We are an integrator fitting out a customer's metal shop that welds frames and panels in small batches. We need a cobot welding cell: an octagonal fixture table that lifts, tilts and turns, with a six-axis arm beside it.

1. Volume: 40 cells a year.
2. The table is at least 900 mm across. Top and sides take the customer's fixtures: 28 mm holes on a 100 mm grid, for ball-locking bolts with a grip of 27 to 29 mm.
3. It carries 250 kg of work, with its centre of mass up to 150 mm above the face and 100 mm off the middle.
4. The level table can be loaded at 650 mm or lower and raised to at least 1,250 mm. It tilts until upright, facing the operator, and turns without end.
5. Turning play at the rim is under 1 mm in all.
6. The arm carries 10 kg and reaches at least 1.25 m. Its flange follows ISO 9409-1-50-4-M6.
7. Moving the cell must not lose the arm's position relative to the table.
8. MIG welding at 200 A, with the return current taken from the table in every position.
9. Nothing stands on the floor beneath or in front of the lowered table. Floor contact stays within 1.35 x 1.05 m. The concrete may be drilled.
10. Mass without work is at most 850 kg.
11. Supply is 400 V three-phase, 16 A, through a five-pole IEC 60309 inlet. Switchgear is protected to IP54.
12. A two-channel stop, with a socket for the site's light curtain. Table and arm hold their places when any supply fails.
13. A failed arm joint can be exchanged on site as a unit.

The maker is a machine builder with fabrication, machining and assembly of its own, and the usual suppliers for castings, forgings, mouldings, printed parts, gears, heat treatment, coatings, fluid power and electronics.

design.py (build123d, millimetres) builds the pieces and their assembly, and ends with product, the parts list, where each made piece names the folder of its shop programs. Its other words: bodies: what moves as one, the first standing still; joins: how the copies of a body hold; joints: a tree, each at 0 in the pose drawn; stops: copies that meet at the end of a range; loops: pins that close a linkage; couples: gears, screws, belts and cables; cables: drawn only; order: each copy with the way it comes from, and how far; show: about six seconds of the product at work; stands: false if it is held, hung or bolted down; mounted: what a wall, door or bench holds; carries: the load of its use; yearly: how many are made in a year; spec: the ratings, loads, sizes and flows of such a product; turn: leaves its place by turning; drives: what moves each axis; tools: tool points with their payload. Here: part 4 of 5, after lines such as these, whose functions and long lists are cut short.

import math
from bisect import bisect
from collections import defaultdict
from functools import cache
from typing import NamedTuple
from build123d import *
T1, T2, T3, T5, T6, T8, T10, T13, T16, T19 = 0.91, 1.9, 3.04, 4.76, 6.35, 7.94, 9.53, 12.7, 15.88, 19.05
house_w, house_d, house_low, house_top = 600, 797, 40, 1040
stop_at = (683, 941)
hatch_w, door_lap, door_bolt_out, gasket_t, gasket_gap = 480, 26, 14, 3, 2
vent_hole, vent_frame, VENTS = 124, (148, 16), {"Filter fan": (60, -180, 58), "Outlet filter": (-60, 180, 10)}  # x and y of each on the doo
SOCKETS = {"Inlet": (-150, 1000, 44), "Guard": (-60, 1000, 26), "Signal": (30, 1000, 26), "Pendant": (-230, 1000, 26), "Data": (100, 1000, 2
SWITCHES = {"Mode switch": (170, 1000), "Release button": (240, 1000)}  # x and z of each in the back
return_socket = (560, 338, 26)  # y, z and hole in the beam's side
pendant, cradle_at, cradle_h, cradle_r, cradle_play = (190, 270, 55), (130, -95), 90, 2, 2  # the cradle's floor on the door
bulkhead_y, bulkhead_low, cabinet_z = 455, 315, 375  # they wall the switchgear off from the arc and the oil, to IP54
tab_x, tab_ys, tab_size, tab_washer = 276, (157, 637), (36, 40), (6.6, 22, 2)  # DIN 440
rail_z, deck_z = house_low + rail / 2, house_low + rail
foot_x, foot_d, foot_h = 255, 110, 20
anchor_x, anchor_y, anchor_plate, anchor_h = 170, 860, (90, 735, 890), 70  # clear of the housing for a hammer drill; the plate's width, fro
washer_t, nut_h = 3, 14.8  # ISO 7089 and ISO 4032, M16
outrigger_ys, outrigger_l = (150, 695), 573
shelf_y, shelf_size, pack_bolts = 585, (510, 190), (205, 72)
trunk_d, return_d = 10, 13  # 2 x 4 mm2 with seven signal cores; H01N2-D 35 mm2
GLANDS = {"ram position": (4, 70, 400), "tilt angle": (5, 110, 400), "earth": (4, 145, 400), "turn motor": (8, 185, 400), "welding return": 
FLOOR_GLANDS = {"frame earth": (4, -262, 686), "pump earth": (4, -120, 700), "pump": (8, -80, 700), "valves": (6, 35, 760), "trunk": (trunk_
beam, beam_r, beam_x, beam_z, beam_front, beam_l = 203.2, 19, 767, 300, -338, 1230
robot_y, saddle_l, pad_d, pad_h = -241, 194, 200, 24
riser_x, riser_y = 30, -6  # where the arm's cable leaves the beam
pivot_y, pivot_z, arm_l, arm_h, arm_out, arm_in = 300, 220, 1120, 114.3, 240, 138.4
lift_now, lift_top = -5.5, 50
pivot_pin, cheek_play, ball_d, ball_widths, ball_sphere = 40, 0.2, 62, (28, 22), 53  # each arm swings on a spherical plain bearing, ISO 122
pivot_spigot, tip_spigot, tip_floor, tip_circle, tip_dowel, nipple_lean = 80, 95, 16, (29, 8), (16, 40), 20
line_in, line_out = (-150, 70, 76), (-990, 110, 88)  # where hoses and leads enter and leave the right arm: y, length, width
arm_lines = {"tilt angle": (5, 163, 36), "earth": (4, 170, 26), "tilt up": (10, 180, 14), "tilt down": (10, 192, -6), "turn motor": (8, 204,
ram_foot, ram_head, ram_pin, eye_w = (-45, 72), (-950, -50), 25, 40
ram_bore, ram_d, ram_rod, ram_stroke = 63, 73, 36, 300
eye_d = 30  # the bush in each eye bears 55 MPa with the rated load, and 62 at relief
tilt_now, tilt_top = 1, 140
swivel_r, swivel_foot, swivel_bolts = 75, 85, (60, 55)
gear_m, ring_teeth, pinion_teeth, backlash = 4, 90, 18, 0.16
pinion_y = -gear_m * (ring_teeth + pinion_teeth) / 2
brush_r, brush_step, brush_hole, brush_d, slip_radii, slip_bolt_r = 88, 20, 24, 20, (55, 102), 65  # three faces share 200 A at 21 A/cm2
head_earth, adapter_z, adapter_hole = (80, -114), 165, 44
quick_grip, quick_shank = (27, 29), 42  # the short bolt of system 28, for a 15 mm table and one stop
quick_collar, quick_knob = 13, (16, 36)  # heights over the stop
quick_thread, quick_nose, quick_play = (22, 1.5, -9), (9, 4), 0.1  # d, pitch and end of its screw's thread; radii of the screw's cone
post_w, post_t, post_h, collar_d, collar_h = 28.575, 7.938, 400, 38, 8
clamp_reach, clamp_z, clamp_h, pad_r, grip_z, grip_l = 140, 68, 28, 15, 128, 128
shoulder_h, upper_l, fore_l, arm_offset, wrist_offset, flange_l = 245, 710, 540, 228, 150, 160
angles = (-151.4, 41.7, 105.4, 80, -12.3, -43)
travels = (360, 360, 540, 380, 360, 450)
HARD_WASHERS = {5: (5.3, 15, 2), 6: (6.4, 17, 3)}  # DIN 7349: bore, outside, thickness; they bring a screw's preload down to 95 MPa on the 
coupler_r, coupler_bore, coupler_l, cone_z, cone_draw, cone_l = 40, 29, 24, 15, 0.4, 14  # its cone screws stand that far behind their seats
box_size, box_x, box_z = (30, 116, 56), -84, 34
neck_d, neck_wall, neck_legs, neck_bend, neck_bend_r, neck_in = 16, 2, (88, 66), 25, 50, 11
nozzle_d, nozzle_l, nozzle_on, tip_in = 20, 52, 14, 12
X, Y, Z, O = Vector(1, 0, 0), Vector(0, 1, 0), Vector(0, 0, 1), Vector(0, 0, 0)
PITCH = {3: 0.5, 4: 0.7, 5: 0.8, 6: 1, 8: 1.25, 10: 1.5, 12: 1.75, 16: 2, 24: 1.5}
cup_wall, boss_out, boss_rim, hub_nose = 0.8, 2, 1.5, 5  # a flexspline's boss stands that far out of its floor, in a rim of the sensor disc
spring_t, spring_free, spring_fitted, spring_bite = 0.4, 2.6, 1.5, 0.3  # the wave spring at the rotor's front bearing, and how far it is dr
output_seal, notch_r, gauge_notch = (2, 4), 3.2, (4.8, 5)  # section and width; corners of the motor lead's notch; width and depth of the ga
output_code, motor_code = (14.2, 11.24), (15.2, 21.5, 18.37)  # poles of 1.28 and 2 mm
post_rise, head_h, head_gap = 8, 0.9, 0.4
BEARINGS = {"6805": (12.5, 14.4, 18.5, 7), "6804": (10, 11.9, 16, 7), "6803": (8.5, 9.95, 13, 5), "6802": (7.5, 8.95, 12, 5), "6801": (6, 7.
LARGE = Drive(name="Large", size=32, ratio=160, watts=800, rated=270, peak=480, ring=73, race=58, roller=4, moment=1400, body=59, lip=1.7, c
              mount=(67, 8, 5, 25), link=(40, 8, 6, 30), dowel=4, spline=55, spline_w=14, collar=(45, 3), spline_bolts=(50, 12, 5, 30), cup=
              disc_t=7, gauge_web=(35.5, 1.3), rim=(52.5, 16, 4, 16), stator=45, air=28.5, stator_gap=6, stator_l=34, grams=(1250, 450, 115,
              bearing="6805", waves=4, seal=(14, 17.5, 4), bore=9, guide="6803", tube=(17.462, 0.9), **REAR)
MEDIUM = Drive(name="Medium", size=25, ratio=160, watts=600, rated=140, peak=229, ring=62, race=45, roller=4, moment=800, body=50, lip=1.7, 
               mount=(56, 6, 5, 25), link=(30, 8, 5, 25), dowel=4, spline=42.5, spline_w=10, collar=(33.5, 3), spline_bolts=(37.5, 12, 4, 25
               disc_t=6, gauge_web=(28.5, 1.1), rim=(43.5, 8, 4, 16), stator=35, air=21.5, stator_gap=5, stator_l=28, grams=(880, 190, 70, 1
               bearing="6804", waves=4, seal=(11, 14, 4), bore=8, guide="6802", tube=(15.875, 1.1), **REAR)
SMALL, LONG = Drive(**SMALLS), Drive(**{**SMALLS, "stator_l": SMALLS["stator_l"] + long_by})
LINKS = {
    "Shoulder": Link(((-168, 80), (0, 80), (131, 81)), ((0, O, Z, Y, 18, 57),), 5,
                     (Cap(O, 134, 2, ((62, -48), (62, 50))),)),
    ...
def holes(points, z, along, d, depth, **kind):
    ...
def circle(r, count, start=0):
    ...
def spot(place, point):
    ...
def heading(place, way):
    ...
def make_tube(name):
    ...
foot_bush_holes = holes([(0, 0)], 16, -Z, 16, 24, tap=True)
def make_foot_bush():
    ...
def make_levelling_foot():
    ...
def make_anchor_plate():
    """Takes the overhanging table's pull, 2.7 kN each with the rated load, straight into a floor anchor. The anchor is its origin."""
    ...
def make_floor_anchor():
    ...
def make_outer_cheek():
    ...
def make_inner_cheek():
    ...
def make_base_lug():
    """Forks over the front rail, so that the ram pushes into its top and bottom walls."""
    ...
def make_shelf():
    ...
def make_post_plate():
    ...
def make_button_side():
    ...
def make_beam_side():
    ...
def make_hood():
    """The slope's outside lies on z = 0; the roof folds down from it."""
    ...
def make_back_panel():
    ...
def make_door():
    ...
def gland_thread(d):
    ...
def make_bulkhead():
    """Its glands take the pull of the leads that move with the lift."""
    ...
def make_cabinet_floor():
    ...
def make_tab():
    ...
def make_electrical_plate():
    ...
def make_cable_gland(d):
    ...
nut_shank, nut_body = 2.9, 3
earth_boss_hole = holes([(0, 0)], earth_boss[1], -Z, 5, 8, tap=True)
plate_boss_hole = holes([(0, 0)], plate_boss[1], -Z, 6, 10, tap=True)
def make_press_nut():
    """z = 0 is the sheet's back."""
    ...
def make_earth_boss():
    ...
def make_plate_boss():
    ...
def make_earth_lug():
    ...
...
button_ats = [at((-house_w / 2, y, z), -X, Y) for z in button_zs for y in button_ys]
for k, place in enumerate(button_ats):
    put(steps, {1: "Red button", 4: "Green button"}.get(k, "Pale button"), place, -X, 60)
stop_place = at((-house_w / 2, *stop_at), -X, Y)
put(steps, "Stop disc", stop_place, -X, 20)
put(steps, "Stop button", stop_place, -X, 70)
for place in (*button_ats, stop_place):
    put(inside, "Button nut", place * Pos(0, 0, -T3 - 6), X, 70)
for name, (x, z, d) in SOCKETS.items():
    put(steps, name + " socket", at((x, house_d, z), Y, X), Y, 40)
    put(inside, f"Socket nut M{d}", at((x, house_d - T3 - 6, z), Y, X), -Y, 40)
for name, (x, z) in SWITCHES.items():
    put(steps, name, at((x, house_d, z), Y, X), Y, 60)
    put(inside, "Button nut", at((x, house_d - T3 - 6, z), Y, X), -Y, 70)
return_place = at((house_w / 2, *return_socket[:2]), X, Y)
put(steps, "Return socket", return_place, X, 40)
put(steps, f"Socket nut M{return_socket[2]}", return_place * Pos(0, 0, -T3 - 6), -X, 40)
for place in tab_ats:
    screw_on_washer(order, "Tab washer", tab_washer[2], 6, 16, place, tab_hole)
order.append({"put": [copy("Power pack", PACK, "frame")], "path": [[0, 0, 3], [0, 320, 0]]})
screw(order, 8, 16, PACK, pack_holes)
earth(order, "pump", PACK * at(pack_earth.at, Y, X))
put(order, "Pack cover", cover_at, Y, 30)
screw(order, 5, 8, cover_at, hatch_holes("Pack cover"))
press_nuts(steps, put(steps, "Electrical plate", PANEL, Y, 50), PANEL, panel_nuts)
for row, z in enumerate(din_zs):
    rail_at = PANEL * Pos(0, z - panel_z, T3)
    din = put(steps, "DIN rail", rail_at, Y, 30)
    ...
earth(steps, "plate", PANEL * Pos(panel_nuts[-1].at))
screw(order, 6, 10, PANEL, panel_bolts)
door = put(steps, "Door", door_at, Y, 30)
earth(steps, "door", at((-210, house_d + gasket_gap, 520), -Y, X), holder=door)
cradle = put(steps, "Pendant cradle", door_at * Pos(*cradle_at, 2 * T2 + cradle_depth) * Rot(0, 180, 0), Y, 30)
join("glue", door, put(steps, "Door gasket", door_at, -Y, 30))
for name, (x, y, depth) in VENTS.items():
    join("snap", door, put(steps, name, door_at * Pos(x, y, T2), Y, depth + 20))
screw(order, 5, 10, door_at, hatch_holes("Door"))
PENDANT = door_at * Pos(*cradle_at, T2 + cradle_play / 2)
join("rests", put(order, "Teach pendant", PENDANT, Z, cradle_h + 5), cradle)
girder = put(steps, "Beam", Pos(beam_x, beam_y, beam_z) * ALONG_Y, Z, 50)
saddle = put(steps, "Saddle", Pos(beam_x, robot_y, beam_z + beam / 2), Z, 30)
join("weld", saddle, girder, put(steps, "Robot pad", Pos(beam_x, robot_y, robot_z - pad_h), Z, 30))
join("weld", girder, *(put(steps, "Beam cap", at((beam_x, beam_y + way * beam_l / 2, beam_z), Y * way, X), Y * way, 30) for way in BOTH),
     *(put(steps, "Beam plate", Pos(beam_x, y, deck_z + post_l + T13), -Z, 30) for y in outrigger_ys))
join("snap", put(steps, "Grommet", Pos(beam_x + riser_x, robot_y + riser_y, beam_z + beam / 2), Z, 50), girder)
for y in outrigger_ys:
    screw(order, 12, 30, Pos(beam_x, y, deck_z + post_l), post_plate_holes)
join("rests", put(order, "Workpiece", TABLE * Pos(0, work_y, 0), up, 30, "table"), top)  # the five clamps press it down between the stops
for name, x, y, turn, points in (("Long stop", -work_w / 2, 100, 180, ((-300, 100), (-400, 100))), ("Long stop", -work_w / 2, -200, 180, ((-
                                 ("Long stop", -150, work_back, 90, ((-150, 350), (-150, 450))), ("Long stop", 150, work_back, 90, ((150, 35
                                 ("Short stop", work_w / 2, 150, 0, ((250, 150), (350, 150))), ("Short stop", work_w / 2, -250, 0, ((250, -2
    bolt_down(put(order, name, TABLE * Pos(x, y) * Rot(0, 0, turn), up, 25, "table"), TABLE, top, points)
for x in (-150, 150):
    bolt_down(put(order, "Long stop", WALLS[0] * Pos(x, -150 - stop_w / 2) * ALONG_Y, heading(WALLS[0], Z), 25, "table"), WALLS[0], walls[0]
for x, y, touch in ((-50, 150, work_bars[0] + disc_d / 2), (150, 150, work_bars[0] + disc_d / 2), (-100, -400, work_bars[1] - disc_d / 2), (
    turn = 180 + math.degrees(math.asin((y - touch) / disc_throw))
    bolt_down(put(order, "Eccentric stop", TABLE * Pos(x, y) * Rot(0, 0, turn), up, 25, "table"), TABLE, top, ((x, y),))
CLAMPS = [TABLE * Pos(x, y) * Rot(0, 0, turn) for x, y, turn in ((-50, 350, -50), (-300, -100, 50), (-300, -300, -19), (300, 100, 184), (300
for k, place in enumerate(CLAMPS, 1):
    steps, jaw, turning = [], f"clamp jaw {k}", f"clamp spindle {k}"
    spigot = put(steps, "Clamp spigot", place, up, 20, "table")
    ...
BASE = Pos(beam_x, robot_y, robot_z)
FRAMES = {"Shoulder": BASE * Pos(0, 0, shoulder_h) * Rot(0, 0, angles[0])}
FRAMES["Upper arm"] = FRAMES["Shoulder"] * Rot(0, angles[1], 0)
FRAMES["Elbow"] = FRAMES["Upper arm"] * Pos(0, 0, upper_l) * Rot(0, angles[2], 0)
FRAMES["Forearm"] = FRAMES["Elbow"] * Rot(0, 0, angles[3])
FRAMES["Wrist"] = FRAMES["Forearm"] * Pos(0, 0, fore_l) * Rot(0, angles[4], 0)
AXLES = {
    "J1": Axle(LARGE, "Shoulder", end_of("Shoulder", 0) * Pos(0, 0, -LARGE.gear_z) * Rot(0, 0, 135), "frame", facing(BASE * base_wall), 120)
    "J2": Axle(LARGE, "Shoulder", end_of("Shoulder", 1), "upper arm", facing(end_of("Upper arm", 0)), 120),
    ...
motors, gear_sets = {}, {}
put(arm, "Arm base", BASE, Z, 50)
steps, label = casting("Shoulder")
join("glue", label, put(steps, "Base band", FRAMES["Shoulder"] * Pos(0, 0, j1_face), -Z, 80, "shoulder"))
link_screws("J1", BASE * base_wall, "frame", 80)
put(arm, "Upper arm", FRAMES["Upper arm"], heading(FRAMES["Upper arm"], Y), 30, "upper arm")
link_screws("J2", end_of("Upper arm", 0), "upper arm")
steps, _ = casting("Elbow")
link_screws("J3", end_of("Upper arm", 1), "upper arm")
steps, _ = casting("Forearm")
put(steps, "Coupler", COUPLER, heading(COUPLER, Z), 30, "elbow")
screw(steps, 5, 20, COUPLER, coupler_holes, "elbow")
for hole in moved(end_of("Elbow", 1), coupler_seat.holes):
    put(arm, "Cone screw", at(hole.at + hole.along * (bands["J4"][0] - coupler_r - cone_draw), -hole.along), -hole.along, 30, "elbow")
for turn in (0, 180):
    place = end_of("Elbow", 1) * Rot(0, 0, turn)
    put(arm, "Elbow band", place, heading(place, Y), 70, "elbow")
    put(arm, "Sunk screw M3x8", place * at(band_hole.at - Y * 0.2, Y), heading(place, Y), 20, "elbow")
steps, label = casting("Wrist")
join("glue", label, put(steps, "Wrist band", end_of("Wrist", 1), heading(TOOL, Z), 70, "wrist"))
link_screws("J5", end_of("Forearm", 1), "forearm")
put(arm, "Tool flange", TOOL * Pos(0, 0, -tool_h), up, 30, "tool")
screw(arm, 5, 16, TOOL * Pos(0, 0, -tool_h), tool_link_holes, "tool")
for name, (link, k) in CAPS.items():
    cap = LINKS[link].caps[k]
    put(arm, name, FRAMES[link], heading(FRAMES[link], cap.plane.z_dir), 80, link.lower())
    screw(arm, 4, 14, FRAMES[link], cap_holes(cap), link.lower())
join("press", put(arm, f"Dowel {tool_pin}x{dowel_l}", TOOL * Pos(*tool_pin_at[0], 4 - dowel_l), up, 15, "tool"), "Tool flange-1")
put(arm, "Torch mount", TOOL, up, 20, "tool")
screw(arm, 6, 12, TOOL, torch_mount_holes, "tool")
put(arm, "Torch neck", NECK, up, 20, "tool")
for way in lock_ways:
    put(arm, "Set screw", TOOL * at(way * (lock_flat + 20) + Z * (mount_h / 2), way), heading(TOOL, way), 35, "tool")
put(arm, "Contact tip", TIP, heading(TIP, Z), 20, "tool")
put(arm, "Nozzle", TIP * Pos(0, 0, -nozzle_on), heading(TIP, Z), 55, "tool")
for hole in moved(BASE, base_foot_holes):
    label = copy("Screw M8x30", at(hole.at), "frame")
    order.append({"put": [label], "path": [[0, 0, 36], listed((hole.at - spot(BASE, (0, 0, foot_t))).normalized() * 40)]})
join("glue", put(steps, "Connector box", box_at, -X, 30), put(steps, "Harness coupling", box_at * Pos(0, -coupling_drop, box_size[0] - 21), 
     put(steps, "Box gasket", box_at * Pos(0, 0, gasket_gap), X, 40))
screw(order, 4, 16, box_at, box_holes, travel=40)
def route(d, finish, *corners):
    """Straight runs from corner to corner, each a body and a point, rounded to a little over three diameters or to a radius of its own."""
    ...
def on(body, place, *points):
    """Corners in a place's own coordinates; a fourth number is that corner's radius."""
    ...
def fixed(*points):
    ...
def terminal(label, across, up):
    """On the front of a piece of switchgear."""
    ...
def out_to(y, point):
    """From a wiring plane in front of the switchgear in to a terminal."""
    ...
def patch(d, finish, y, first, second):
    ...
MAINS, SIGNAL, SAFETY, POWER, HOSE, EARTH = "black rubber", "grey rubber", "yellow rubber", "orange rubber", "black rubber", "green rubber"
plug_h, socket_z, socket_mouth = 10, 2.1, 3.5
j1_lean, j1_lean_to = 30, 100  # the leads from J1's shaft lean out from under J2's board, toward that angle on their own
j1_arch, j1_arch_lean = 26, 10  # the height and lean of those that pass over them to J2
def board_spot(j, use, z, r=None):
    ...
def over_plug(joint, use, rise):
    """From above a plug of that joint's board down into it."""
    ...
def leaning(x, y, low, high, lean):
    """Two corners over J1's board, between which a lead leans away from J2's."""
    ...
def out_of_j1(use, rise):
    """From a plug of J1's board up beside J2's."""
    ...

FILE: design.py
def through_shaft(joint, use, d):
    """From the output side through the guard tube, where it twists, and round into the board. The signal lead lies beside the power lead."""
    j, link, place, output = AXLES[joint][:4]
    x, y = circle(2.7 if "signal" in use else -1.5, 1, j.sockets["shaft"][1])[0]
    rise = 3.2 * d - 4 * ("signal" in use)
    top = j.board_z + board_t + plug_h + rise
    corners = leaning(x, y, j.track_z, top, j1_lean) if joint == "J1" else [(x, y, top)]
    return on(output, place, (x, y, -hub_nose)) + on(link.lower(), place, *corners) + over_plug(joint, use, rise)


def bus_leads(kind, finish, large, small, x):
    """From the base to J6, board by board. kind tells the sockets; x keeps the two leads side by side in the links."""
    shaft, onward = ("shaft " + kind).strip(), ("next " + kind).strip()
    return [
        route(large, finish, *on("frame", BASE, (coupling_x, 7 + x, coupling_z), (0, x / 2, coupling_z)), *through_shaft("J1", shaft, large)),
        route(large, finish, *out_of_j1(onward, j1_arch + x), *over_plug("J2", onward, 3.2 * large)),
        route(large, finish, *through_shaft("J2", shaft, large)[::-1], *on("upper arm", FRAMES["Upper arm"], (-x, arm_offset, 0, 60), (-x, arm_offset, upper_l, 60)), *through_shaft("J3", shaft, large)),
        route(small, finish, *over_plug("J3", onward, 28)[::-1], *on("elbow", FRAMES["Elbow"], (x, 0, 85, 40)), *through_shaft("J4", shaft, small)),
        route(small, finish, *over_plug("J4", onward, 40)[::-1], *on("forearm", FRAMES["Forearm"], (x, 0, 400, 60), (x, 0, fore_l, 35)), *through_shaft("J5", shaft, small)),
        route(small, finish, *over_plug("J5", onward, 3.2 * small)[::-1], *over_plug("J6", shaft, 2.5 * small)),
    ]


def joint_leads(joint):
    j, link, place = AXLES[joint][:3]
    case, d, low = link.lower(), j.lead_d, j.motor_z + 2.2
    root, lead = (circle(r, 1, j.lead_angle)[0] for r in (lead_root(j), j.lead))
    web_r, web_z = sensor_groove(j)[0]
    inner, outer = (circle(r, 1, j.gauge_angle)[0] for r in (web_r + 1.5, gauge_way(j)[1]))
    brake_mouth, gauge_mouth = (j.sockets[use][0] + socket_mouth for use in ("brake", "gauge"))
    coil, out = -post_rise - 7, max(j.brake, brake_mouth) + 7
    return [
        route(d, POWER, *on(case, place, (*root, j.stator_z + j.stator_l), (*root, j.brake_z), (*lead, j.code_z), (*lead, j.board_z + board_t + plug_h + 3.2 * d)), *over_plug(joint, "motor", 3.2 * d)),
        route(2, "red rubber", *on(case, place, *(board_spot(j, "brake", z, r) for z, r in ((coil, j.brake), (coil, out), (-socket_z, out), (-socket_z, brake_mouth))))),
        route(2, SIGNAL, *on(case, place, (*inner, web_z), (*inner, low), (*outer, low), (*outer, j.motor_z + 16), *(board_spot(j, "gauge", -socket_z, r) for r in (max(j.rim[0], gauge_mouth + 7), gauge_mouth)))),
    ]


def along_arm(line):
    """Over the pivot, down through the right lift arm's window, and along inside it to the window at its tip."""
    _, x, z = arm_lines[line]
    return fixed((x, pivot_y + 20, 345, 60)) + on("lift arms", ARMS, (x, line_in[0] + 50, arm_h / 2 + 47), (x, line_in[0] - arm_h / 2 + 3 + z, z), (x, line_out[0], z))


def through_gland(line, start, end):
    """Straight through its gland, from one y to the other."""
    _, x, z = GLANDS[line]
    return fixed((x, start, z), (x, end, z))


def through_floor(line, start, low):
    """From a terminal out to its gland's plane, and down through the gland."""
    _, x, y = FLOOR_GLANDS[line]
    return out_to(y, terminal(*start))[::-1] + fixed((x, y, cabinet_z + 45), (x, y, low))


def swivel_port(x, line):
    z = arm_lines[line][2]
    return on("lift arms", ARMS, (x, line_out[0], z), (x, math.sqrt(62 ** 2 - z ** 2) - arm_l, z))


def pack_port(line):
    """Up from the valve block, forward over the pack, and under the bulkhead."""
    x, (_, y, z), over = pack_ports[line], pack_valves_at, bulkhead_low - 12
    return on("frame", PACK, (x, y, z + pack_valves[2] / 2)) + fixed((x, shelf_y + y, over), (x, bulkhead_y - 35, over))


def ram_port(x, along):
    return on("ram barrel", RAM, (x, 68, along), (x, 28, along))


def button_lead(k, place):
    """The last button is the safety relay's reset."""
    y, end = 742 + 7 * k, terminal("Controller-1", 45 - 12 * (k % 3), 8 - 22 * (k // 3)) if place is not button_ats[-1] else terminal("Safety relay-1", 24, -36)
    back, turned_at = spot(place, (0, 0, -45)), spot(place, (0, 0, -100 + 15 * (k % 3)))
    return route(4, SIGNAL, *fixed(tuple(back), tuple(turned_at), (turned_at.X, y, back.Z)), *out_to(y, end))


coupling_x, coupling_z, trunk_y = box_x - box_size[0] + 21, box_z - coupling_drop, outrigger_ys[1]
inlet_at, guard_at, signal_at, pendant_at, data_at = (Vector(x, house_d - 24, z) for x, z, _ in SOCKETS.values())
mode_at, release_at = (Vector(x, house_d - 45, z) for x, z in SWITCHES.values())
pump_at = spot(PACK, (FLOOR_GLANDS["pump"][1], pack_box[1] / 2, pack_box_at[2]))
valves_at = spot(PACK, Vector(pack_valves_at) + Y * (pack_valves[1] / 2))
brush_ends = [Vector(x, y, swivel_foot - brush_head[1] / 2) for x, y in brush_spots]


def brush_link(far):
    way = (far - brush_ends[0]).normalized() * brush_head[0]
    return route(10, MAINS, *on("head", HEAD_AT, tuple(brush_ends[0] + way), tuple(far - way)))


def earth_wire(name, y, across, up):
    return route(4, EARTH, *out_to(y, earths[name])[::-1], *out_to(y, terminal("Terminal block-1", across, up)))


# Supply rails
#   400 V 3~ 16 A: inlet, terminal block, main breaker; from there the 24 V and the logic supply, and through both safety contactors all that moves
#     the filter fan carries the cabinet's 120 W off at 9 K, with 40 m3/h through both mats
#   earth: from the inlet to the terminal block's bar, and from there a 2.5 mm2 wire each to the electrical plate, frame, housing, door, pump motor and head
#   24 V 10 A: control supply; feeds the controller, the pendant, the safety relay, the buttons, the valves, the two position sensors, the turn brake and the fan
#   48 V 20 A, 30 A for 4 s: arm supply, behind the contactors; 2 x 4 mm2 to the arm's base, 6 x 0.75 mm2 on to J3, and 4 x 0.5 mm2 for the wrist's 10 A
#     the controller keeps what the joints draw together within that
#   48 V 2.5 A: logic supply, which no stop switches off; it keeps the six boards' processors, encoders and gauges alive, on 0.3 A
#     each board makes its own 12 V, 5 V and 3.3 V from either 48 V rail, through diodes that keep this one off its bridge
#     a signal lead runs from board to board, with CAN, the enable lines A and B, the logic supply and the release line; both leads pass the guard tubes with their plugs on
#     J6's spare signal socket takes the bus's end plug, which isn't drawn
# Loads and sensors
#   pump motor 2.2 kW 4.8 A: motor starter, which the controller switches, pump lead; lift and tilt valves: controller outputs, valve lead; their oil: two hoses each
#   ram position and tilt angle: controller inputs, one lead each with both channels; turn motor 400 W with its brake and multi-turn encoder: servo drive, hybrid lead with an earth core
#     the servo drive passes the turn's safe position to the safety CPU over CAN
#   J1 and J2 800 W 17 A, J3 600 W 13 A: a large driver board each; J4 to J6 160 W 3.3 A: a small one each; motor lead to its bridge
#   joint brakes 48 V 0.17 A: two switches in series on that board, brake lead; two bridges of torque gauges: a converter and a processor each, gauge lead
#   encoder heads for motor and joint sit under the board; the controller stores each joint's turn, and the brakes keep it true while the power is off
#   five buttons: controller inputs; the sixth: the safety relay's reset; filter fan 5 W: control supply, fan lead, which unplugs for the door
#   brake release: held down, the guarded button in the back puts the logic supply on the release line. That feeds the brakes and stands in for their first switch,
#     so the one joint that is chosen on the pendant can be moved by hand after a stop, with no drive power
# Teaching
#   the pendant jogs all nine axes and stores seams: pendant lead, its socket, Ethernet to the controller; programs and backups pass the data socket
#   with the key switch at teach, the pendant's enabling switch takes the light curtain's place, and the safety CPU holds the torch under 250 mm/s; the arm can then be led by hand on its torque sensors
# Safety relay
#   in, on two channels each: the stop button; the site's light curtain or scanner, at the guard socket; the key switch; the pendant's stop button and its enabling switch;
#     the controller's safety CPU, which watches each joint's two torque and position readings, at a standstill too, and keeps the zones by these and both channels of lift, tilt and turn
#   out: both contactors, with their mirror contacts read back; the valves' 24 V; the servo drive's safe torque off; the welding set's enable at the signal socket;
#     and enable A and B, either of which takes the gate supply from every joint's bridge and closes its brake
# The welding set stands apart: arc start at the signal socket; wire, gas and 200 A through its own hose pack to the torch's socket;
#   back from the work through the table, copper ring, three brushes and the 35 mm2 return lead to the return socket
cables = [
    route(10, MAINS, *out_to(720, inlet_at)[::-1], *out_to(720, terminal("Terminal block-1", 0, -14))),
    earth_wire("plate", 560, -24, -14),
    earth_wire("housing", 580, 28, -14),
    earth_wire("door", 560, 28, 14),  # its slack for setting the door down isn't drawn
    route(4, EARTH, *through_floor("frame earth", ("Terminal block-1", 16, -14), earths["frame"].Z)),
    route(4, EARTH, *through_floor("pump earth", ("Terminal block-1", -30, 0), earths["pump"].Z), ("frame", earths["pump"])),
    route(4, EARTH, *out_to(610, terminal("Terminal block-1", -14, -14))[::-1], *through_gland("earth", 610, 410), *along_arm("earth"),
          *on("lift arms", ARMS, (head_earth[0], line_out[0], arm_lines["earth"][2])),
          *on("head", HEAD_AT, (head_earth[0], 60, -86, 50), (head_earth[0], head_earth[1] + 14, -86, 60)), ("head", earths["head"])),
    route(6, SIGNAL, *out_to(736, signal_at + X * 4)[::-1], *out_to(736, terminal("Controller-1", -20, -12))),
    patch(8, MAINS, 700, ("Terminal block-1", 0, 14), ("Main breaker-1", -16, 28)),
    patch(8, MAINS, 610, ("Main breaker-1", 4, -10), ("Contactor-1", -6, -26)),
    patch(8, MAINS, 610, ("Contactor-1", -8, 26), ("Contactor-2", -8, 26)),
    patch(6, MAINS, 610, ("Contactor-2", 14, -8), ("Motor starter-1", 0, 28)),
    patch(6, MAINS, 640, ("Contactor-2", 12, -26), ("Arm supply-1", -40, 45)),
    patch(6, MAINS, 680, ("Contactor-2", -8, -26), ("Servo drive-1", -15, 60)),
    patch(6, MAINS, 625, ("Main breaker-1", -14, -28), ("Control supply-1", -12, 45)),
    route(8, MAINS, *through_floor("pump", ("Motor starter-1", 0, -28), pump_at.Z), ("frame", pump_at)),
    patch(5, SIGNAL, 615, ("Control supply-1", -14, -45), ("Controller-1", 42, -40)),
    patch(4, SIGNAL, 718, ("Control supply-1", 14, 20), ("Safety relay-1", 0, -12)),

    route(4, SIGNAL, *out_to(660, terminal("Control supply-1", 14, -45))[::-1], *out_to(660, spot(places["Filter fan"][0], (-56, 56, -VENTS["Filter fan"][2])))),
    route(5, SAFETY, *on("frame", stop_place, (0, 0, -55), (0, 0, -150)), *out_to(stop_at[0], terminal("Safety relay-1", 12, 22))),
    route(6, SAFETY, *out_to(700, guard_at)[::-1], *out_to(700, terminal("Safety relay-1", 0, 36))),
    route(4, SAFETY, *out_to(660, signal_at - X * 4)[::-1], *out_to(660, terminal("Safety relay-1", -12, 22))),
    patch(4, SAFETY, 630, ("Safety relay-1", -24, 36), ("Contactor-1", 12, 8)),
    patch(4, SAFETY, 622, ("Safety relay-1", -24, 0), ("Contactor-2", 12, 10)),
    patch(6, SAFETY, 728, ("Safety relay-1", 0, -36), ("Controller-1", 0, 40)),
    patch(4, SAFETY, 668, ("Safety relay-1", -12, -36), ("Servo drive-1", 15, 40)),
    patch(4, SAFETY, 690, ("Safety relay-1", -24, -36), ("Bus terminal block-1", 0, 14)),
    *(button_lead(k, place) for k, place in enumerate(button_ats)),
    patch(4, SIGNAL, 712, ("Controller-1", -20, 40), ("Motor starter-1", -12, -12)),
    patch(4, SIGNAL, 632, ("Controller-1", 24, -40), ("Servo drive-1", -15, 20)),
    patch(4, SIGNAL, 615, ("Controller-1", -40, -40), ("Bus terminal block-1", -20, 14)),
    patch(8, POWER, 645, ("Arm supply-1", -40, -45), ("Bus terminal block-1", 20, 14)),
    patch(6, MAINS, 656, ("Main breaker-1", 16, -32), ("Logic supply-1", 0, 48)),
    patch(4, POWER, 612, ("Logic supply-1", -8, -40), ("Bus terminal block-1", 22, -16)),
    route(4, POWER, *out_to(706, terminal("Logic supply-1", -8, 20))[::-1], *out_to(706, release_at - X * 4)),
    route(4, POWER, *out_to(722, release_at + X * 4)[::-1], *out_to(722, terminal("Bus terminal block-1", -22, -2))),
    route(4, SAFETY, *out_to(676, mode_at)[::-1], *out_to(676, terminal("Safety relay-1", -24, 18))),
    route(5, SAFETY, *out_to(690, pendant_at - X * 4)[::-1], *out_to(690, terminal("Safety relay-1", 24, 36))),
    route(6, SIGNAL, *out_to(748, pendant_at + X * 4)[::-1], *out_to(748, terminal("Controller-1", 20, 40))),
    route(6, SIGNAL, *out_to(646, data_at)[::-1], *out_to(646, terminal("Controller-1", 40, 40))),
    route(7, SIGNAL, *on("frame", PENDANT, (0, pendant[1], pendant[2] / 2), (0, pendant[1] + 40, pendant[2] / 2)),  # its 8 m are drawn short
          *out_to(house_d + 70, pendant_at + Y * 28)),
    route(6, SIGNAL, *through_floor("valves", ("Controller-1", 8, -40), valves_at.Z), ("frame", valves_at)),
    route(4, SIGNAL, *out_to(675, terminal("Controller-1", -8, -40))[::-1], *through_gland("ram position", 675, 410), *fixed((72, 330, 150, 60), (70, 40, 145, 60)), *ram_port(68, 85)),
    *(route(10, HOSE, *pack_port(line), *fixed((x - 20, 330, 145), (x, 40, 145, 60)), *ram_port(x, 125)) for line, x in (("ram down", 42), ("ram up", 57))),
    *(route(10, HOSE, *pack_port(line), *along_arm(line), *swivel_port(104, line)) for line in ("tilt up", "tilt down")),
    route(5, SIGNAL, *out_to(715, terminal("Controller-1", -24, -40))[::-1], *through_gland("tilt angle", 715, 410), *along_arm("tilt angle"), *swivel_port(121, "tilt angle")),
    route(8, POWER, *out_to(650, terminal("Servo drive-1", 0, -55))[::-1], *through_gland("turn motor", 650, 410), *along_arm("turn motor"),
          *on("lift arms", ARMS, (105, line_out[0], arm_lines["turn motor"][2])), *on("head", HEAD_AT, (105, 60, -80, 50), (105, -100, -80, 60), (105, -100, 43), (105, pinion_y + 35, 43))),
    route(return_d, MAINS, *on("frame", return_place, (0, 0, -24)), *through_gland("welding return", return_socket[0], 400), *along_arm("welding return"),
          *on("lift arms", ARMS, (50, line_out[0], arm_lines["welding return"][2])),
          *on("head", HEAD_AT, (50, 70, -90, 60), (*brush_spots[0], -90, 60), (*brush_spots[0], swivel_foot - brush_head[1]))),
    *(brush_link(far) for far in brush_ends[1:]),
    route(trunk_d, POWER, *through_floor("trunk", ("Bus terminal block-1", 0, -14), rail_z - 4),
          *fixed((beam_x, trunk_y, rail_z - 4), (beam_x, trunk_y, beam_z), (beam_x + riser_x, robot_y + riser_y, beam_z)),
          *on("frame", BASE, (riser_x, riser_y, coupling_z), (coupling_x, riser_y, coupling_z))),
    *bus_leads("", POWER, 5, 4, -2),
    *bus_leads("signal", SIGNAL, 3, 3, 3),
    *(lead for joint in AXLES for lead in joint_leads(joint)),
]


# ---------------------------------------------------------------- what each piece is

BLUE, GREY, WHITE = "#00759e paint", "#3b3d40 paint", "#f4f4f4 paint"
S355, S235, ALU, TEMPERED = "structural steel S355", "mild steel S235", "aluminium 6061-T6", "alloy steel 42CrMo4"
pieces = {}


def threads(some):
    return [{"male": False, "d": h.d, "pitch": PITCH[h.d], "from": listed(h.at), "to": listed(h.at + h.along * h.depth)} for h in some if h.tap]


def male(d, pitch, low, high):
    return [{"male": True, "d": d, "pitch": pitch, "from": [0, 0, high], "to": [0, 0, low]}]


def made(material, finish, *names, **more):
    for name in names:
        pieces[name] = {"folder": name.lower().replace(" ", "_"), "material": material, "finish": finish, **more}


def bought(name, what, finish, material, grams, **more):
    pieces[name] = {"bought": what, "finish": finish, "material": material, "grams": grams, **more}


made(S235, GREY, "Foot bush", threads=threads(foot_bush_holes))
made(S355, "#958d86 paint", "End rail", "Left rail", "Right rail", "Middle rail", "Outrigger", "Post", "Post plate", "Anchor plate")
made(S235, GREY, "Shelf")
made(S355, GREY, "Outer cheek", "Inner cheek", "Base lug", "Head plate")
made(S355, "#54575b paint", "Cross tube", "Deck", "Arm lug", "Arm plate", "Window plate", "Arm flat", "Window flat", "Pivot boss", "Tip boss")
made(S235, BLUE, "Beam", "Beam cap", "Beam plate", "Saddle", "Robot pad", "Tab", "Hood", "Back panel", "Beam side", "Button side", "Bulkhead", "Cabinet floor", "Door", "Pack cover", "Pendant cradle")
made(S355, BLUE, "Long stop", "Short stop", "Eccentric stop")
made(S355, "blackened steel", "Table top", "Table wall", "Rib", "Adapter")
made("galvanised steel DX51D", "zinc steel", "Electrical plate")
made(TEMPERED, "blackened steel", "Pivot pin", "Ram pin")
made(TEMPERED, "steel", "Pinion")
made("copper", "copper", "Return ring")
made(S235, "zinc steel", "End washer", "Pivot sleeve")
made(S235, "steel", "Swivel shim", "Pivot shim")
made(TEMPERED, "zinc steel", "Clamp post", "Clamp spigot")  # a hand's 5 N m clamps with 3 kN, which bends post and weld to 390 MPa; tempered as one, they yield at 900
made(TEMPERED, "blackened steel", "Clamp jaw", threads=threads(jaw_holes))
made("PA12", "#00759e plastic", "Clamp grip", "Short grip")
made("aluminium A356", WHITE, *LINKS)
made("PA12", BLUE, *CAPS, "Base band", "Elbow band", "Wrist band")
made("PA12", WHITE, "Connector box")
made("PA12", "black plastic", "Pinion guard")
made(ALU, WHITE, "Arm base")
made("aluminium 7075-T6", "aluminium", "Coupler")  # six cones at 4 kN draw it home with 17 kN, which keeps it shut to 330 N m
made(ALU, BLUE, "Tool flange", "Torch mount")
made("FR4", "green", "Large driver board", "Small driver board")

bought("Levelling foot", "levelling foot M16 x 100, 110 mm plate, 25 kN", "zinc steel", "steel", 1250, threads=male(16, 2, foot_h, deck_z + 18))
bought("Floor anchor", "bonded floor anchor M16, 125 deep, 20 kN in tension", "zinc steel", "steel", 110, threads=male(16, 2, 0, anchor_h))
for name in ("Ram barrel", "Ram rod"):
    bought(name, "hydraulic cylinder 63/36 x 300, 200 bar, with load-holding valve and two-channel 24 V position sensor", "#2a2b2d paint" if name == "Ram barrel" else "chrome", "steel", 7400 if name == "Ram barrel" else 4900)
bought("Eye bush", f"fibre-wound plain bush with PTFE liner {ram_pin} x {eye_d} x {eye_w}, self-lubricating, 140 MPa in motion", "black plastic", "glass-fibre epoxy", 16)
for ring in ("outer", "inner"):
    bought("Pivot bearing " + ring, f"sealed spherical plain bearing GE 40 ES-2RS, {pivot_pin} x {ball_d} x {ball_widths[0]}, 100 kN in motion", "blackened steel", "steel", 160)
SWIVEL = "helical hydraulic rotary actuator 180 deg, 2800 N m at 200 bar, with holding valves and two-channel 24 V angle sensor"
bought("Swivel housing", SWIVEL, GREY, "steel", 18000, threads=threads(swivel_holes))
bought("Swivel shaft", SWIVEL, "steel", "steel", 17000, threads=threads(swivel_shaft_holes))
SLEWING = "sealed ball slewing ring 200 x 368, 90 outer teeth of module 4"
bought("Slewing inner ring", SLEWING, "steel", "steel", 12000, threads=threads(slew_inner_holes))
bought("Slewing gear ring", SLEWING, "steel", "steel", 14800, threads=threads(slew_outer_holes))
GEARMOTOR = "right-angle servo gearmotor 400 V 400 W, 300:1, 3 arcmin, with 24 V brake, two-channel battery-free multi-turn absolute encoder and key"
bought("Gearmotor", GEARMOTOR, "black paint", "aluminium", 9500, threads=threads(gearmotor_holes))
bought("Gearmotor shaft", GEARMOTOR, "steel", "steel", 700, threads=threads(gearmotor_end))
bought("Brush", "sprung copper-graphite welding current brush, 20 mm face, 80 A, in an insulating holder M24 x 1.5", "copper", "copper", 240, threads=male(brush_hole, PITCH[brush_hole], 0, T19 - 1))
bought("Power pack", "hydraulic power pack 400 V 2.2 kW, 200 bar, 6 l/min, with tank, relief valve and two 24 V proportional valves", "#46494d paint", "aluminium", 27000,
       threads=threads([pack_earth]))
bought("DIN rail", "top-hat rail EN 60715 35 x 7.5 x 440", "zinc steel", "steel", 150)
for name, (what, _, _, _, grams, *_) in GEAR.items():
    bought(name, what, "light grey plastic", "PA6 V0", grams)
for name, colour in (("Pale button", "#e6e8ea"), ("Red button", "#d8262c"), ("Green button", "#2fae3a")):
    bought(name, f"push button 22 mm 24 V 2 A, {name.split()[0].lower()}", colour + " plastic", "PA6", 40, threads=male(22, 1.5, -20, 0))
bought("Stop button", "emergency stop switch 22 mm 24 V 6 A, two opening contacts, twist to release", "#e01b1b plastic", "PA6", 70, threads=male(22, 1.5, -20, 2))
bought("Release button", "guarded push button 22 mm 48 V 2 A, hold to run, yellow", "#f0cf2e plastic", "PA6", 45, threads=male(22, 1.5, -20, 0))
bought("Mode switch", "key switch 22 mm 24 V 2 A, two positions, two channels", "black plastic", "PA6", 70, threads=male(22, 1.5, -20, 0))
bought("Teach pendant", "teach pendant 24 V 12 W with 10 inch touch screen, Ethernet, three-position enabling switch and emergency stop", "dark grey plastic", "PC-ABS", 1400)
bought("Stop disc", "emergency stop backing disc 70 mm", "#f0cf2e plastic", "PC", 8)
for name, what, finish, material, grams in (("Inlet", "mains inlet plug connector IEC 60309, 400 V 16 A, 5-pole", "red plastic", "PA6 V0", 140), ("Signal", "socket connector 24 V 5 A, 8-pole", "black plastic", "PA6 V0", 30),
                                            ("Guard", "socket connector 24 V 5 A, 8-pole, coded for a light curtain", "yellow plastic", "PA6 V0", 30),
                                            ("Pendant", "socket connector 24 V 2 A, 17-pole, with Ethernet pairs", "black plastic", "PA6 V0", 35),
                                            ("Data", "Ethernet socket connector RJ45, IP67", "black plastic", "PA6 V0", 25),
                                            ("Return", "insulated welding return socket connector 400 A", "black plastic", "brass", 120)):
    barrel = SOCKETS.get(name, return_socket)[2]
    bought(name + " socket", f"{what}, M{barrel} barrel", finish, material, grams, threads=male(barrel, 1.5, -20, 0))
for name, d in {"Button nut": 22, "Gland nut": 16, "Gland nut M20": 20, **{f"Socket nut M{d}": d for *_, d in SOCKETS.values()}}.items():
    bought(name, f"ring nut M{d} x 1.5", "black plastic", "PA6", d // 6, threads=[{"male": False, "d": d, "pitch": 1.5, "from": [0, 0, 0], "to": [0, 0, 6]}])
for d, *_ in (*GLANDS.values(), *FLOOR_GLANDS.values()):
    bought(f"Cable gland {d}", f"cable gland M{gland_thread(d)} x 1.5, IP68, with strain relief for {d} mm", "black plastic", "PA6", 8, threads=male(gland_thread(d), 1.5, -10, 0))
for name, grams in (("Door gasket", 20), ("Box gasket", 0.3)):
    bought(name, f"self-adhesive foam gasket, closed-cell EPDM, {gasket_t} mm", "black rubber", "foam", grams)
bought("Filter fan", f"filter fan 24 V 5 W, 55 m3/h, IP54, with plug, for a {vent_hole} mm hole", "light grey plastic", "PA6 V0", 450)
bought("Outlet filter", f"outlet filter with mat, IP54, for a {vent_hole} mm hole", "light grey plastic", "PA6 V0", 150)
bought("Plate boss", "weld-on threaded boss M6, 14 x 12", "steel", "steel", 12, threads=threads(plate_boss_hole))
bought("Earth lug", "crimp ring terminal DIN 46234, M5, 2.5 mm2", "tin", "copper", 1)
bought("Lock washer", "serrated lock washer DIN 6798 A, M5", "zinc steel", "steel", 0.3)
bought("Earth boss", "weld-on threaded boss M5, 10 x 10", "steel", "steel", 5, threads=threads(earth_boss_hole))
bought("Press nut", "knurled press-in nut M5 for 3 mm sheet", "zinc steel", "steel", 2, threads=threads(holes([(0, 0)], nut_shank, -Z, 5, nut_shank + nut_body, tap=True)))
bought("Grease nipple", "grease nipple DIN 71412 A, M6", "zinc steel", "steel", 3, threads=male(6, 1, -5.5, 0))
bought("Edge trim", "edge protection strip for 6 mm plate", "black rubber", "rubber EPDM", 10)
bought("Grommet", "cable grommet 22 x 10 for a 6 mm wall", "black rubber", "rubber EPDM", 4)
bought("Cable clamp", "split cable entry insert with strain relief, 6-way", "black rubber", "rubber EPDM", 80)
QUICK_BOLT = "short ball-locking quick clamp bolt, system 28, for 15 mm tables, grip {} to {} mm".format(*quick_grip)
bought("Quick bolt", QUICK_BOLT, "blackened steel", "steel", 186, threads=[{**thread, "male": False} for thread in male(*quick_thread[:2], quick_tap_z, quick_collar)])
bought("Quick bolt ball", QUICK_BOLT, "steel", "steel", 4)
bought("Quick bolt screw", QUICK_BOLT, "blackened steel", "steel", 232, threads=male(*quick_thread, quick_knob[0]))
bought("Clamp spindle", "thrust spindle M10 x 150 with DIN 6332 point and pin hole", "blackened steel", "steel", 88, threads=male(spindle_d, 1.5, point_l, grip_z - spindle_low))
bought("Thrust pad", "thrust pad DIN 6311, 30 mm, with snap ring", "#2a8fb5 paint", "steel", 35)
bought("Harness coupling", "keyed hybrid plug and socket connector 48 V 25 A, 9-pole", "black plastic", "PA6 V0", 25)
neck_threads = [{"male": outside, "d": d, "pitch": 1, "from": listed(neck_end.position), "to": listed(spot(neck_end, (0, 0, -length)))}
                for outside, d, length in ((True, neck_d, nozzle_on), (False, neck_d - 2 * neck_wall, tip_in + 2))]
bought("Torch neck", "air-cooled MIG torch neck 200 A, 25 deg, with insulated jacket and hose socket", "stainless steel", "stainless steel 304", 190, threads=neck_threads)
bought("Nozzle", "insulated MIG gas nozzle 14.5 mm, M16 x 1", "brass", "brass", 55, threads=[{"male": False, "d": neck_d, "pitch": 1, "from": [0, 0, 0], "to": [0, 0, nozzle_on]}])
bought("Contact tip", "MIG contact tip 1.2 mm with gas diffuser, M12 x 1", "copper", "copper", 25, threads=male(neck_d - 2 * neck_wall, 1, -tip_in, 0))
bought("Workpiece", "the customer's framed panel, tacked for welding", WHITE, "steel", 3700, prop=True)
pieces["Spigot ring"] = {"bought": "ORING 24.5x2"}
pieces.update({name: {"bought": "ISO4032 M16"} for name in ("Foot nut", "Anchor nut")})
pieces["Anchor washer"] = {"bought": "ISO7089 M16"}
bought("Tab washer", "large washer DIN 440 M6, {1} x {2}".format(*tab_washer), "zinc steel", "steel", 5.4)
for m, (_, outside, thick) in HARD_WASHERS.items():
    bought(f"Hard washer M{m}", f"hardened washer DIN 7349 M{m}, {outside} x {thick}, 300 HV", "zinc steel", "steel", round(outside * thick / 11, 1))
pieces.update({name: {"bought": "ISO2338 " + name.split()[1]} for name in places if name.startswith("Dowel")})
bought("Dowel {}x{}".format(*tip_dowel), "hardened pull dowel ISO 8735 {} x {}, with M8 thread and vent flat".format(*tip_dowel), "steel", "steel", 55, threads=threads(pull_thread))
pieces["Set screw"] = {"bought": "ISO4026 M4x20"}
bought("Cone screw", f"set screw with cone point ISO 4027 M8 x {cone_l}", "blackened steel", "steel", 3.5, threads=male(8, PITCH[8], 0, cone_l - 3))
pieces.update({name: {"bought": "ISO10642 " + name.split()[2]} for name in places if name.startswith("Sunk screw")})
pieces.update({name: {"bought": "ISO4762 " + name.split()[1]} for name in places if name.startswith("Screw")})

pieces.update({f"Bearing {number} {ring} ring": {"bought": "BEARING " + number} for number in BEARINGS for ring in ("inner", "outer")})
bought("Motor code ring", f"magnetic nonius code ring {2 * motor_code[0]:g} x {2 * motor_code[1]:g}, 32 and 31 pole pairs of 2 mm poles", "blackened steel", "steel", 24)

made(ALU, "aluminium", "Long motor cup")
made("stainless steel 304", "stainless steel", "Long guard tube")
made(TEMPERED, "steel", "Long rotor shaft")
what = f"frameless servo motor {2 * LONG.stator:g} mm, 48 V {LONG.watts} W, rotor {LONG.stator_l - 6} mm long"
bought("Long stator", what, "copper", "steel", 187)
bought("Long rotor", what, "blackened steel", "steel", 68)

for j in (LARGE, MEDIUM, SMALL):
    size, (bearing_g, spline_g, flex_g, wave_g, stator_g, rotor_g, brake_g) = j.name + " ", j.grams
    made("aluminium 7075-T6", "aluminium", size + "hub", size + "gear housing", size + "sensor disc")
    made(ALU, "aluminium", size + "motor cup")
    made("stainless steel 304", "stainless steel", size + "guard tube")
    made(TEMPERED, "steel", size + "rotor shaft", size + "code carrier")
    bought(size + "wave spring", f"wave spring washer for a {2 * j.outer_ring:g} mm bearing, {j.waves} waves, free height {spring_free}, about 50 N at {spring_fitted}", "steel", "spring steel", round(j.outer_ring**2 / 560, 2), flexible=True)
    what = f"crossed roller bearing {2 * j.spigot:g} x {2 * j.ring:g} x {j.cross_w} with mounting holes, {j.roller} mm rollers, static moment {j.moment} N m"
    bought(size + "output bearing outer", what, "steel", "steel", round(bearing_g * 0.48))
    bought(size + "output bearing inner", what, "steel", "steel", round(bearing_g * 0.52), threads=threads(output_taps(j)))
    bought(size + "output seal", f"lip seal {2 * j.race:g} x {2 * (j.race + output_seal[0]):g} x {output_seal[1]}", "black rubber", "rubber NBR", round(j.race / 15))
    bought(size + "shaft seal", f"lip seal {2 * j.waist:g} x {2 * j.seal[1]:g} x {j.seal[2]}", "black rubber", "rubber NBR", 1)
    what = f"strain wave reducer set size {j.size}, {j.ratio}:1, high torque, cup type"
    bought(size + "circular spline", what, "steel", "steel", spline_g)
    bought(size + "flexspline", what, "steel", "steel", flex_g)
    bought(size + "wave generator", what, "steel", "steel", wave_g)
    bought(size + "friction shim", f"diamond-coated friction shim for size {j.size}", "steel", "steel", round(j.size**2 / 600, 1))
    what = f"frameless servo motor {2 * j.stator:g} mm, 48 V {j.watts} W, rotor {j.stator_l - 6} mm long"
    bought(size + "stator", what, "copper", "steel", stator_g)
    bought(size + "rotor", what, "blackened steel", "steel", rotor_g)
    what = f"spring-applied holding brake 48 V 8 W, {2 * j.brake:g} mm, for size {j.size}"
    bought(size + "brake", what, "zinc steel", "steel", round(brake_g * 0.915))
    bought(size + "brake disc", what, "steel", "steel", round(brake_g * 0.085))
    bought(size + "output code ring", f"magnetic nonius code ring {2 * j.guard:.0f} x {2 * output_code[0]:g}, 32 and 31 pole pairs of 1.28 mm poles", "blackened steel", "steel", 7)
    bought(size + "board post", f"hex spacer M3 x {post_rise} with {stud_l(j)} mm stud", "brass", "brass", 2,
           threads=male(3, 0.5, -stud_l(j), 0) + [{"male": False, "d": 3, "pitch": 0.5, "from": [0, 0, post_rise], "to": [0, 0, 2]}])


def hinge(name, on, moves, place, axis, **more):
    return {"name": name, "type": "hinge", "on": on, "moves": moves, "at": listed(place.position), "axis": listed(heading(place, axis)), **more}


ram_swing = (ram_end(lift_top) - Vector(0, *ram_foot)).get_angle(heading(RAM, Z))
# Each axis has its whole range; the controller's zones keep the arm off table, beam and floor, and let the table tilt only as far as it is lifted
parked = {"J2": -35, "J3": -25, "J1": 55}  # the table moves only while the arm is clear of it
joints = [
    hinge("lift arms", "frame", "lift arms", ARMS, -X, range=[0, lift_top - lift_now], after=parked),
    hinge("ram swing", "frame", "ram barrel", RAM, -X, range=[0, round(ram_swing + 1)], after=parked),
    {"name": "lift", "type": "slide", "on": "ram barrel", "moves": "ram rod", "at": listed(RAM.position), "axis": listed(heading(RAM, Z)), "range": [0, ram_stroke], "after": parked},
    hinge("tilt", "lift arms", "head", HEAD_AT, X, range=[-tilt_now, tilt_top - tilt_now], after=parked),
    hinge("turn", "head", "table", HEAD_AT, Z, after=parked),
    hinge("pinion", "head", "pinion", PINION, Z),
]
couples = [{"follows": "pinion", "drive": "turn", "ratio": -ring_teeth / pinion_teeth, "between": ["Pinion-1", "Slewing gear ring-1"]}]
drives = [
    {"joint": "lift", "by": ["Ram barrel-1", "Ram rod-1"], "rated": 56000, "peak": 62000, "speed": 25, "brake": True},  # 180 bar at work, relief at 200; this brake and the next are holding valves
    {"joint": "tilt", "by": ["Swivel housing-1", "Swivel shaft-1"], "rated": 2200, "peak": 2800, "speed": 8, "brake": True},
    {"joint": "turn", "by": ["Gearmotor-1", "Gearmotor shaft-1"], "rated": 500, "peak": 900, "speed": 12, "brake": True},
]
chain = ("frame", "shoulder", "upper arm", "elbow", "forearm", "wrist", "tool")
for k, (joint, axle) in enumerate(AXLES.items()):
    j, case = axle.size, axle.link.lower()
    out = -1 if joint in ("J2", "J3", "J6") else 1  # the cartridge's z against the joint's axis
    joints.append(hinge(joint, chain[k], chain[k + 1], axle.place, Z * out, range=[-travels[k] / 2 - angles[k], travels[k] / 2 - angles[k]]))
    joints.append(hinge(joint + " rotor", case, joint + " rotor", axle.place, Z * out))
    couples.append({"follows": joint + " rotor", "drive": joint, "ratio": (j.ratio + 1) * (1 if case == chain[k] else -1), "between": gear_sets[joint], "unit": True})
    drives.append({"joint": joint, "by": motors[joint], "rated": j.rated, "peak": j.peak, "speed": axle.speed, "brake": True})
spindle_turns = 26.95  # until the pad meets the jaw
for k, place in enumerate(CLAMPS, 1):
    axis, clear = listed(heading(place, Z)), {"J2": -45}
    joints.append({"name": f"clamp jaw {k}", "type": "slide", "on": "table", "moves": f"clamp jaw {k}", "at": listed(spot(place, (0, 0, clamp_z))), "axis": axis, "range": [0, post_h - clamp_z],
                   "comes_out": True, "holds_by": [f"Clamp jaw-{k}", f"Clamp post-{k}"], "after": clear})
    joints.append({"name": f"clamp screw {k}", "type": "screw", "on": f"clamp jaw {k}", "moves": f"clamp spindle {k}", "at": listed(spot(place, (clamp_reach, 0, clamp_z))), "axis": axis,
                   "pitch": 1.5, "range": [0, spindle_turns * 360], "after": clear})

if __name__ == "__main__":
    assembly = Compound(children=[
        *[place * make_tube("End rail") for place in places["End rail"]],  # End rail
        *[place * make_tube("Right rail") for place in places["Right rail"]],  # Right rail
        *[place * make_tube("Left rail") for place in places["Left rail"]],  # Left rail
        *[place * make_tube("Middle rail") for place in places["Middle rail"]],  # Middle rail
        *[place * make_tube("Outrigger") for place in places["Outrigger"]],  # Outrigger
        *[place * make_tube("Post") for place in places["Post"]],  # Post
        *[place * make_post_plate() for place in places["Post plate"]],  # Post plate
        *[place * make_foot_bush() for place in places["Foot bush"]],  # Foot bush
        *[place * make_outer_cheek() for place in places["Outer cheek"]],  # Outer cheek
        *[place * make_inner_cheek() for place in places["Inner cheek"]],  # Inner cheek
        *[place * make_base_lug() for place in places["Base lug"]],  # Base lug
        *[place * make_shelf() for place in places["Shelf"]],  # Shelf
        *[place * make_earth_boss() for place in places["Earth boss"]],  # Earth boss
        *[place * make_lock_washer() for place in places["Lock washer"]],  # Lock washer
        *[place * make_earth_lug() for place in places["Earth lug"]],  # Earth lug
        *[place * make_cap_screw(5, 8) for place in places["Screw M5x8"]],  # Screw M5x8
        *[place * make_grommet() for place in places["Grommet"]],  # Grommet
        *[place * make_levelling_foot() for place in places["Levelling foot"]],  # Levelling foot
        *[place * make_foot_nut() for place in places["Foot nut"]],  # Foot nut
        *[place * make_anchor_plate() for place in places["Anchor plate"]],  # Anchor plate
        *[place * make_floor_anchor() for place in places["Floor anchor"]],  # Floor anchor
        *[place * make_washer(17, 30, washer_t) for place in places["Anchor washer"]],  # Anchor washer
        *[place * make_foot_nut() for place in places["Anchor nut"]],  # Anchor nut
        *[place * make_tube("Cross tube") for place in places["Cross tube"]],  # Cross tube
        *[place * make_deck() for place in places["Deck"]],  # Deck
        *[place * make_arm_lug() for place in places["Arm lug"]],  # Arm lug
        *[place * make_arm_plate(window=True) for place in places["Window plate"]],  # Window plate
        *[place * make_pivot_boss() for place in places["Pivot boss"]],  # Pivot boss
        *[place * make_tip_boss() for place in places["Tip boss"]],  # Tip boss
        *[place * make_arm_flat(window=True) for place in places["Window flat"]],  # Window flat
        *[place * make_arm_flat() for place in places["Arm flat"]],  # Arm flat
        *[place * make_arm_plate() for place in places["Arm plate"]],  # Arm plate
        *[place * make_pivot_bearing_outer() for place in places["Pivot bearing outer"]],  # Pivot bearing outer
        *[place * make_pivot_bearing_inner() for place in places["Pivot bearing inner"]],  # Pivot bearing inner
        *[place * make_pivot_sleeve() for place in places["Pivot sleeve"]],  # Pivot sleeve
        *[place * make_grease_nipple() for place in places["Grease nipple"]],  # Grease nipple
        *[place * make_cable_clamp() for place in places["Cable clamp"]],  # Cable clamp
        *[place * make_edge_trim() for place in places["Edge trim"]],  # Edge trim
        *[place * make_pin("Pivot pin") for place in places["Pivot pin"]],  # Pivot pin
        *[place * make_cap_screw(8, 20) for place in places["Screw M8x20"]],  # Screw M8x20
        *[place * make_ram_barrel() for place in places["Ram barrel"]],  # Ram barrel
        *[place * make_ram_rod() for place in places["Ram rod"]],  # Ram rod
        *[place * make_eye_bush() for place in places["Eye bush"]],  # Eye bush
        *[place * make_pin("Ram pin") for place in places["Ram pin"]],  # Ram pin
        *[place * make_cap_screw(6, 20) for place in places["Screw M6x20"]],  # Screw M6x20
        *[place * make_swivel_housing() for place in places["Swivel housing"]],  # Swivel housing
        *[place * make_swivel_shaft() for place in places["Swivel shaft"]],  # Swivel shaft
        *[place * make_swivel_shim() for place in places["Swivel shim"]],  # Swivel shim

        *[place * make_pivot_shim() for place in places["Pivot shim"]],  # Pivot shim
        *[place * make_pull_dowel() for place in places["Dowel 16x40"]],  # Dowel 16x40
        *[place * make_cap_screw(12, 35) for place in places["Screw M12x35"]],  # Screw M12x35
        *[place * make_head_plate() for place in places["Head plate"]],  # Head plate
        *[place * make_slewing_inner() for place in places["Slewing inner ring"]],  # Slewing inner ring
        *[place * make_slewing_outer() for place in places["Slewing gear ring"]],  # Slewing gear ring
        *[place * make_gearmotor() for place in places["Gearmotor"]],  # Gearmotor
        *[place * make_gearmotor_shaft() for place in places["Gearmotor shaft"]],  # Gearmotor shaft
        *[place * make_cap_screw(8, 30) for place in places["Screw M8x30"]],  # Screw M8x30
        *[place * make_pinion() for place in places["Pinion"]],  # Pinion
        *[place * make_end_washer() for place in places["End washer"]],  # End washer
        *[place * make_pinion_guard() for place in places["Pinion guard"]],  # Pinion guard
        *[place * make_cap_screw(5, 16) for place in places["Screw M5x16"]],  # Screw M5x16
        *[place * make_cap_screw(16, 40) for place in places["Screw M16x40"]],  # Screw M16x40
        *[place * make_table_top() for place in places["Table top"]],  # Table top
        *[place * make_rib() for place in places["Rib"]],  # Rib
        *[place * make_table_wall() for place in places["Table wall"]],  # Table wall
        *[place * make_adapter() for place in places["Adapter"]],  # Adapter
        *[place * make_return_ring() for place in places["Return ring"]],  # Return ring
        *[place * make_cap_screw(6, 14) for place in places["Screw M6x14"]],  # Screw M6x14
        *[place * make_brush() for place in places["Brush"]],  # Brush
        *[place * make_bulkhead() for place in places["Bulkhead"]],  # Bulkhead
        *[place * make_plate_boss() for place in places["Plate boss"]],  # Plate boss
        *[place * make_cabinet_floor() for place in places["Cabinet floor"]],  # Cabinet floor
        *[place * make_cable_gland(4) for place in places["Cable gland 4"]],  # Cable gland 4
        *[place * make_ring_nut(16) for place in places["Gland nut"]],  # Gland nut
        *[place * make_ring_nut(20) for place in places["Gland nut M20"]],  # Gland nut M20
        *[place * make_cable_gland(6) for place in places["Cable gland 6"]],  # Cable gland 6
        *[place * make_cable_gland(return_d) for place in places["Cable gland 13"]],  # Cable gland 13
        *[place * make_cable_gland(8) for place in places["Cable gland 8"]],  # Cable gland 8
        *[place * make_cable_gland(10) for place in places["Cable gland 10"]],  # Cable gland 10
        *[place * make_cable_gland(5) for place in places["Cable gland 5"]],  # Cable gland 5
        *[place * make_cap_screw(6, 10) for place in places["Screw M6x10"]],  # Screw M6x10
        *[place * make_power_pack() for place in places["Power pack"]],  # Power pack
        *[place * make_cap_screw(8, 16) for place in places["Screw M8x16"]],  # Screw M8x16
        *[place * make_electrical_plate() for place in places["Electrical plate"]],  # Electrical plate
        *[place * make_press_nut() for place in places["Press nut"]],  # Press nut
        *[place * make_din_rail() for place in places["DIN rail"]],  # DIN rail
        *[place * make_switchgear("Main breaker") for place in places["Main breaker"]],  # Main breaker
        *[place * make_switchgear("Contactor") for place in places["Contactor"]],  # Contactor
        *[place * make_switchgear("Motor starter") for place in places["Motor starter"]],  # Motor starter
        *[place * make_switchgear("Safety relay") for place in places["Safety relay"]],  # Safety relay
        *[place * make_switchgear("Controller") for place in places["Controller"]],  # Controller
        *[place * make_switchgear("Control supply") for place in places["Control supply"]],  # Control supply
        *[place * make_switchgear("End bracket") for place in places["End bracket"]],  # End bracket
        *[place * make_switchgear("Arm supply") for place in places["Arm supply"]],  # Arm supply
        *[place * make_switchgear("Bus terminal block") for place in places["Bus terminal block"]],  # Bus terminal block
        *[place * make_switchgear("Logic supply") for place in places["Logic supply"]],  # Logic supply
        *[place * make_switchgear("Servo drive") for place in places["Servo drive"]],  # Servo drive
        *[place * make_switchgear("Terminal block") for place in places["Terminal block"]],  # Terminal block
        *[place * make_hood() for place in places["Hood"]],  # Hood
        *[place * make_back_panel() for place in places["Back panel"]],  # Back panel
        *[place * make_beam_side() for place in places["Beam side"]],  # Beam side
        *[place * make_tab() for place in places["Tab"]],  # Tab
        *[place * make_washer(*tab_washer) for place in places["Tab washer"]],  # Tab washer
        *[place * make_cap_screw(6, 16) for place in places["Screw M6x16"]],  # Screw M6x16
        *[place * make_button_side() for place in places["Button side"]],  # Button side
        *[place * make_push_button() for place in places["Pale button"]],  # Pale button
        *[place * make_push_button() for place in places["Red button"]],  # Red button
        *[place * make_push_button() for place in places["Green button"]],  # Green button
        *[place * make_stop_disc() for place in places["Stop disc"]],  # Stop disc
        *[place * make_stop_button() for place in places["Stop button"]],  # Stop button
        *[place * make_ring_nut(22) for place in places["Button nut"]],  # Button nut
        *[place * make_mains_inlet(SOCKETS["Inlet"][2]) for place in places["Inlet socket"]],  # Inlet socket
        *[place * make_ring_nut(44) for place in places["Socket nut M44"]],  # Socket nut M44
        *[place * make_socket(SOCKETS["Signal"][2], 10) for place in places["Signal socket"]],  # Signal socket
        *[place * make_socket(SOCKETS["Guard"][2], 10) for place in places["Guard socket"]],  # Guard socket
        *[place * make_socket(SOCKETS["Pendant"][2], 10) for place in places["Pendant socket"]],  # Pendant socket
        *[place * make_socket(SOCKETS["Data"][2], 10) for place in places["Data socket"]],  # Data socket
        *[place * make_mode_switch() for place in places["Mode switch"]],  # Mode switch
        *[place * make_release_button() for place in places["Release button"]],  # Release button
        *[place * make_ring_nut(26) for place in places["Socket nut M26"]],  # Socket nut M26
        *[place * make_socket(return_socket[2], 14) for place in places["Return socket"]],  # Return socket
        *[place * make_door() for place in places["Door"]],  # Door
        *[place * make_cradle() for place in places["Pendant cradle"]],  # Pendant cradle
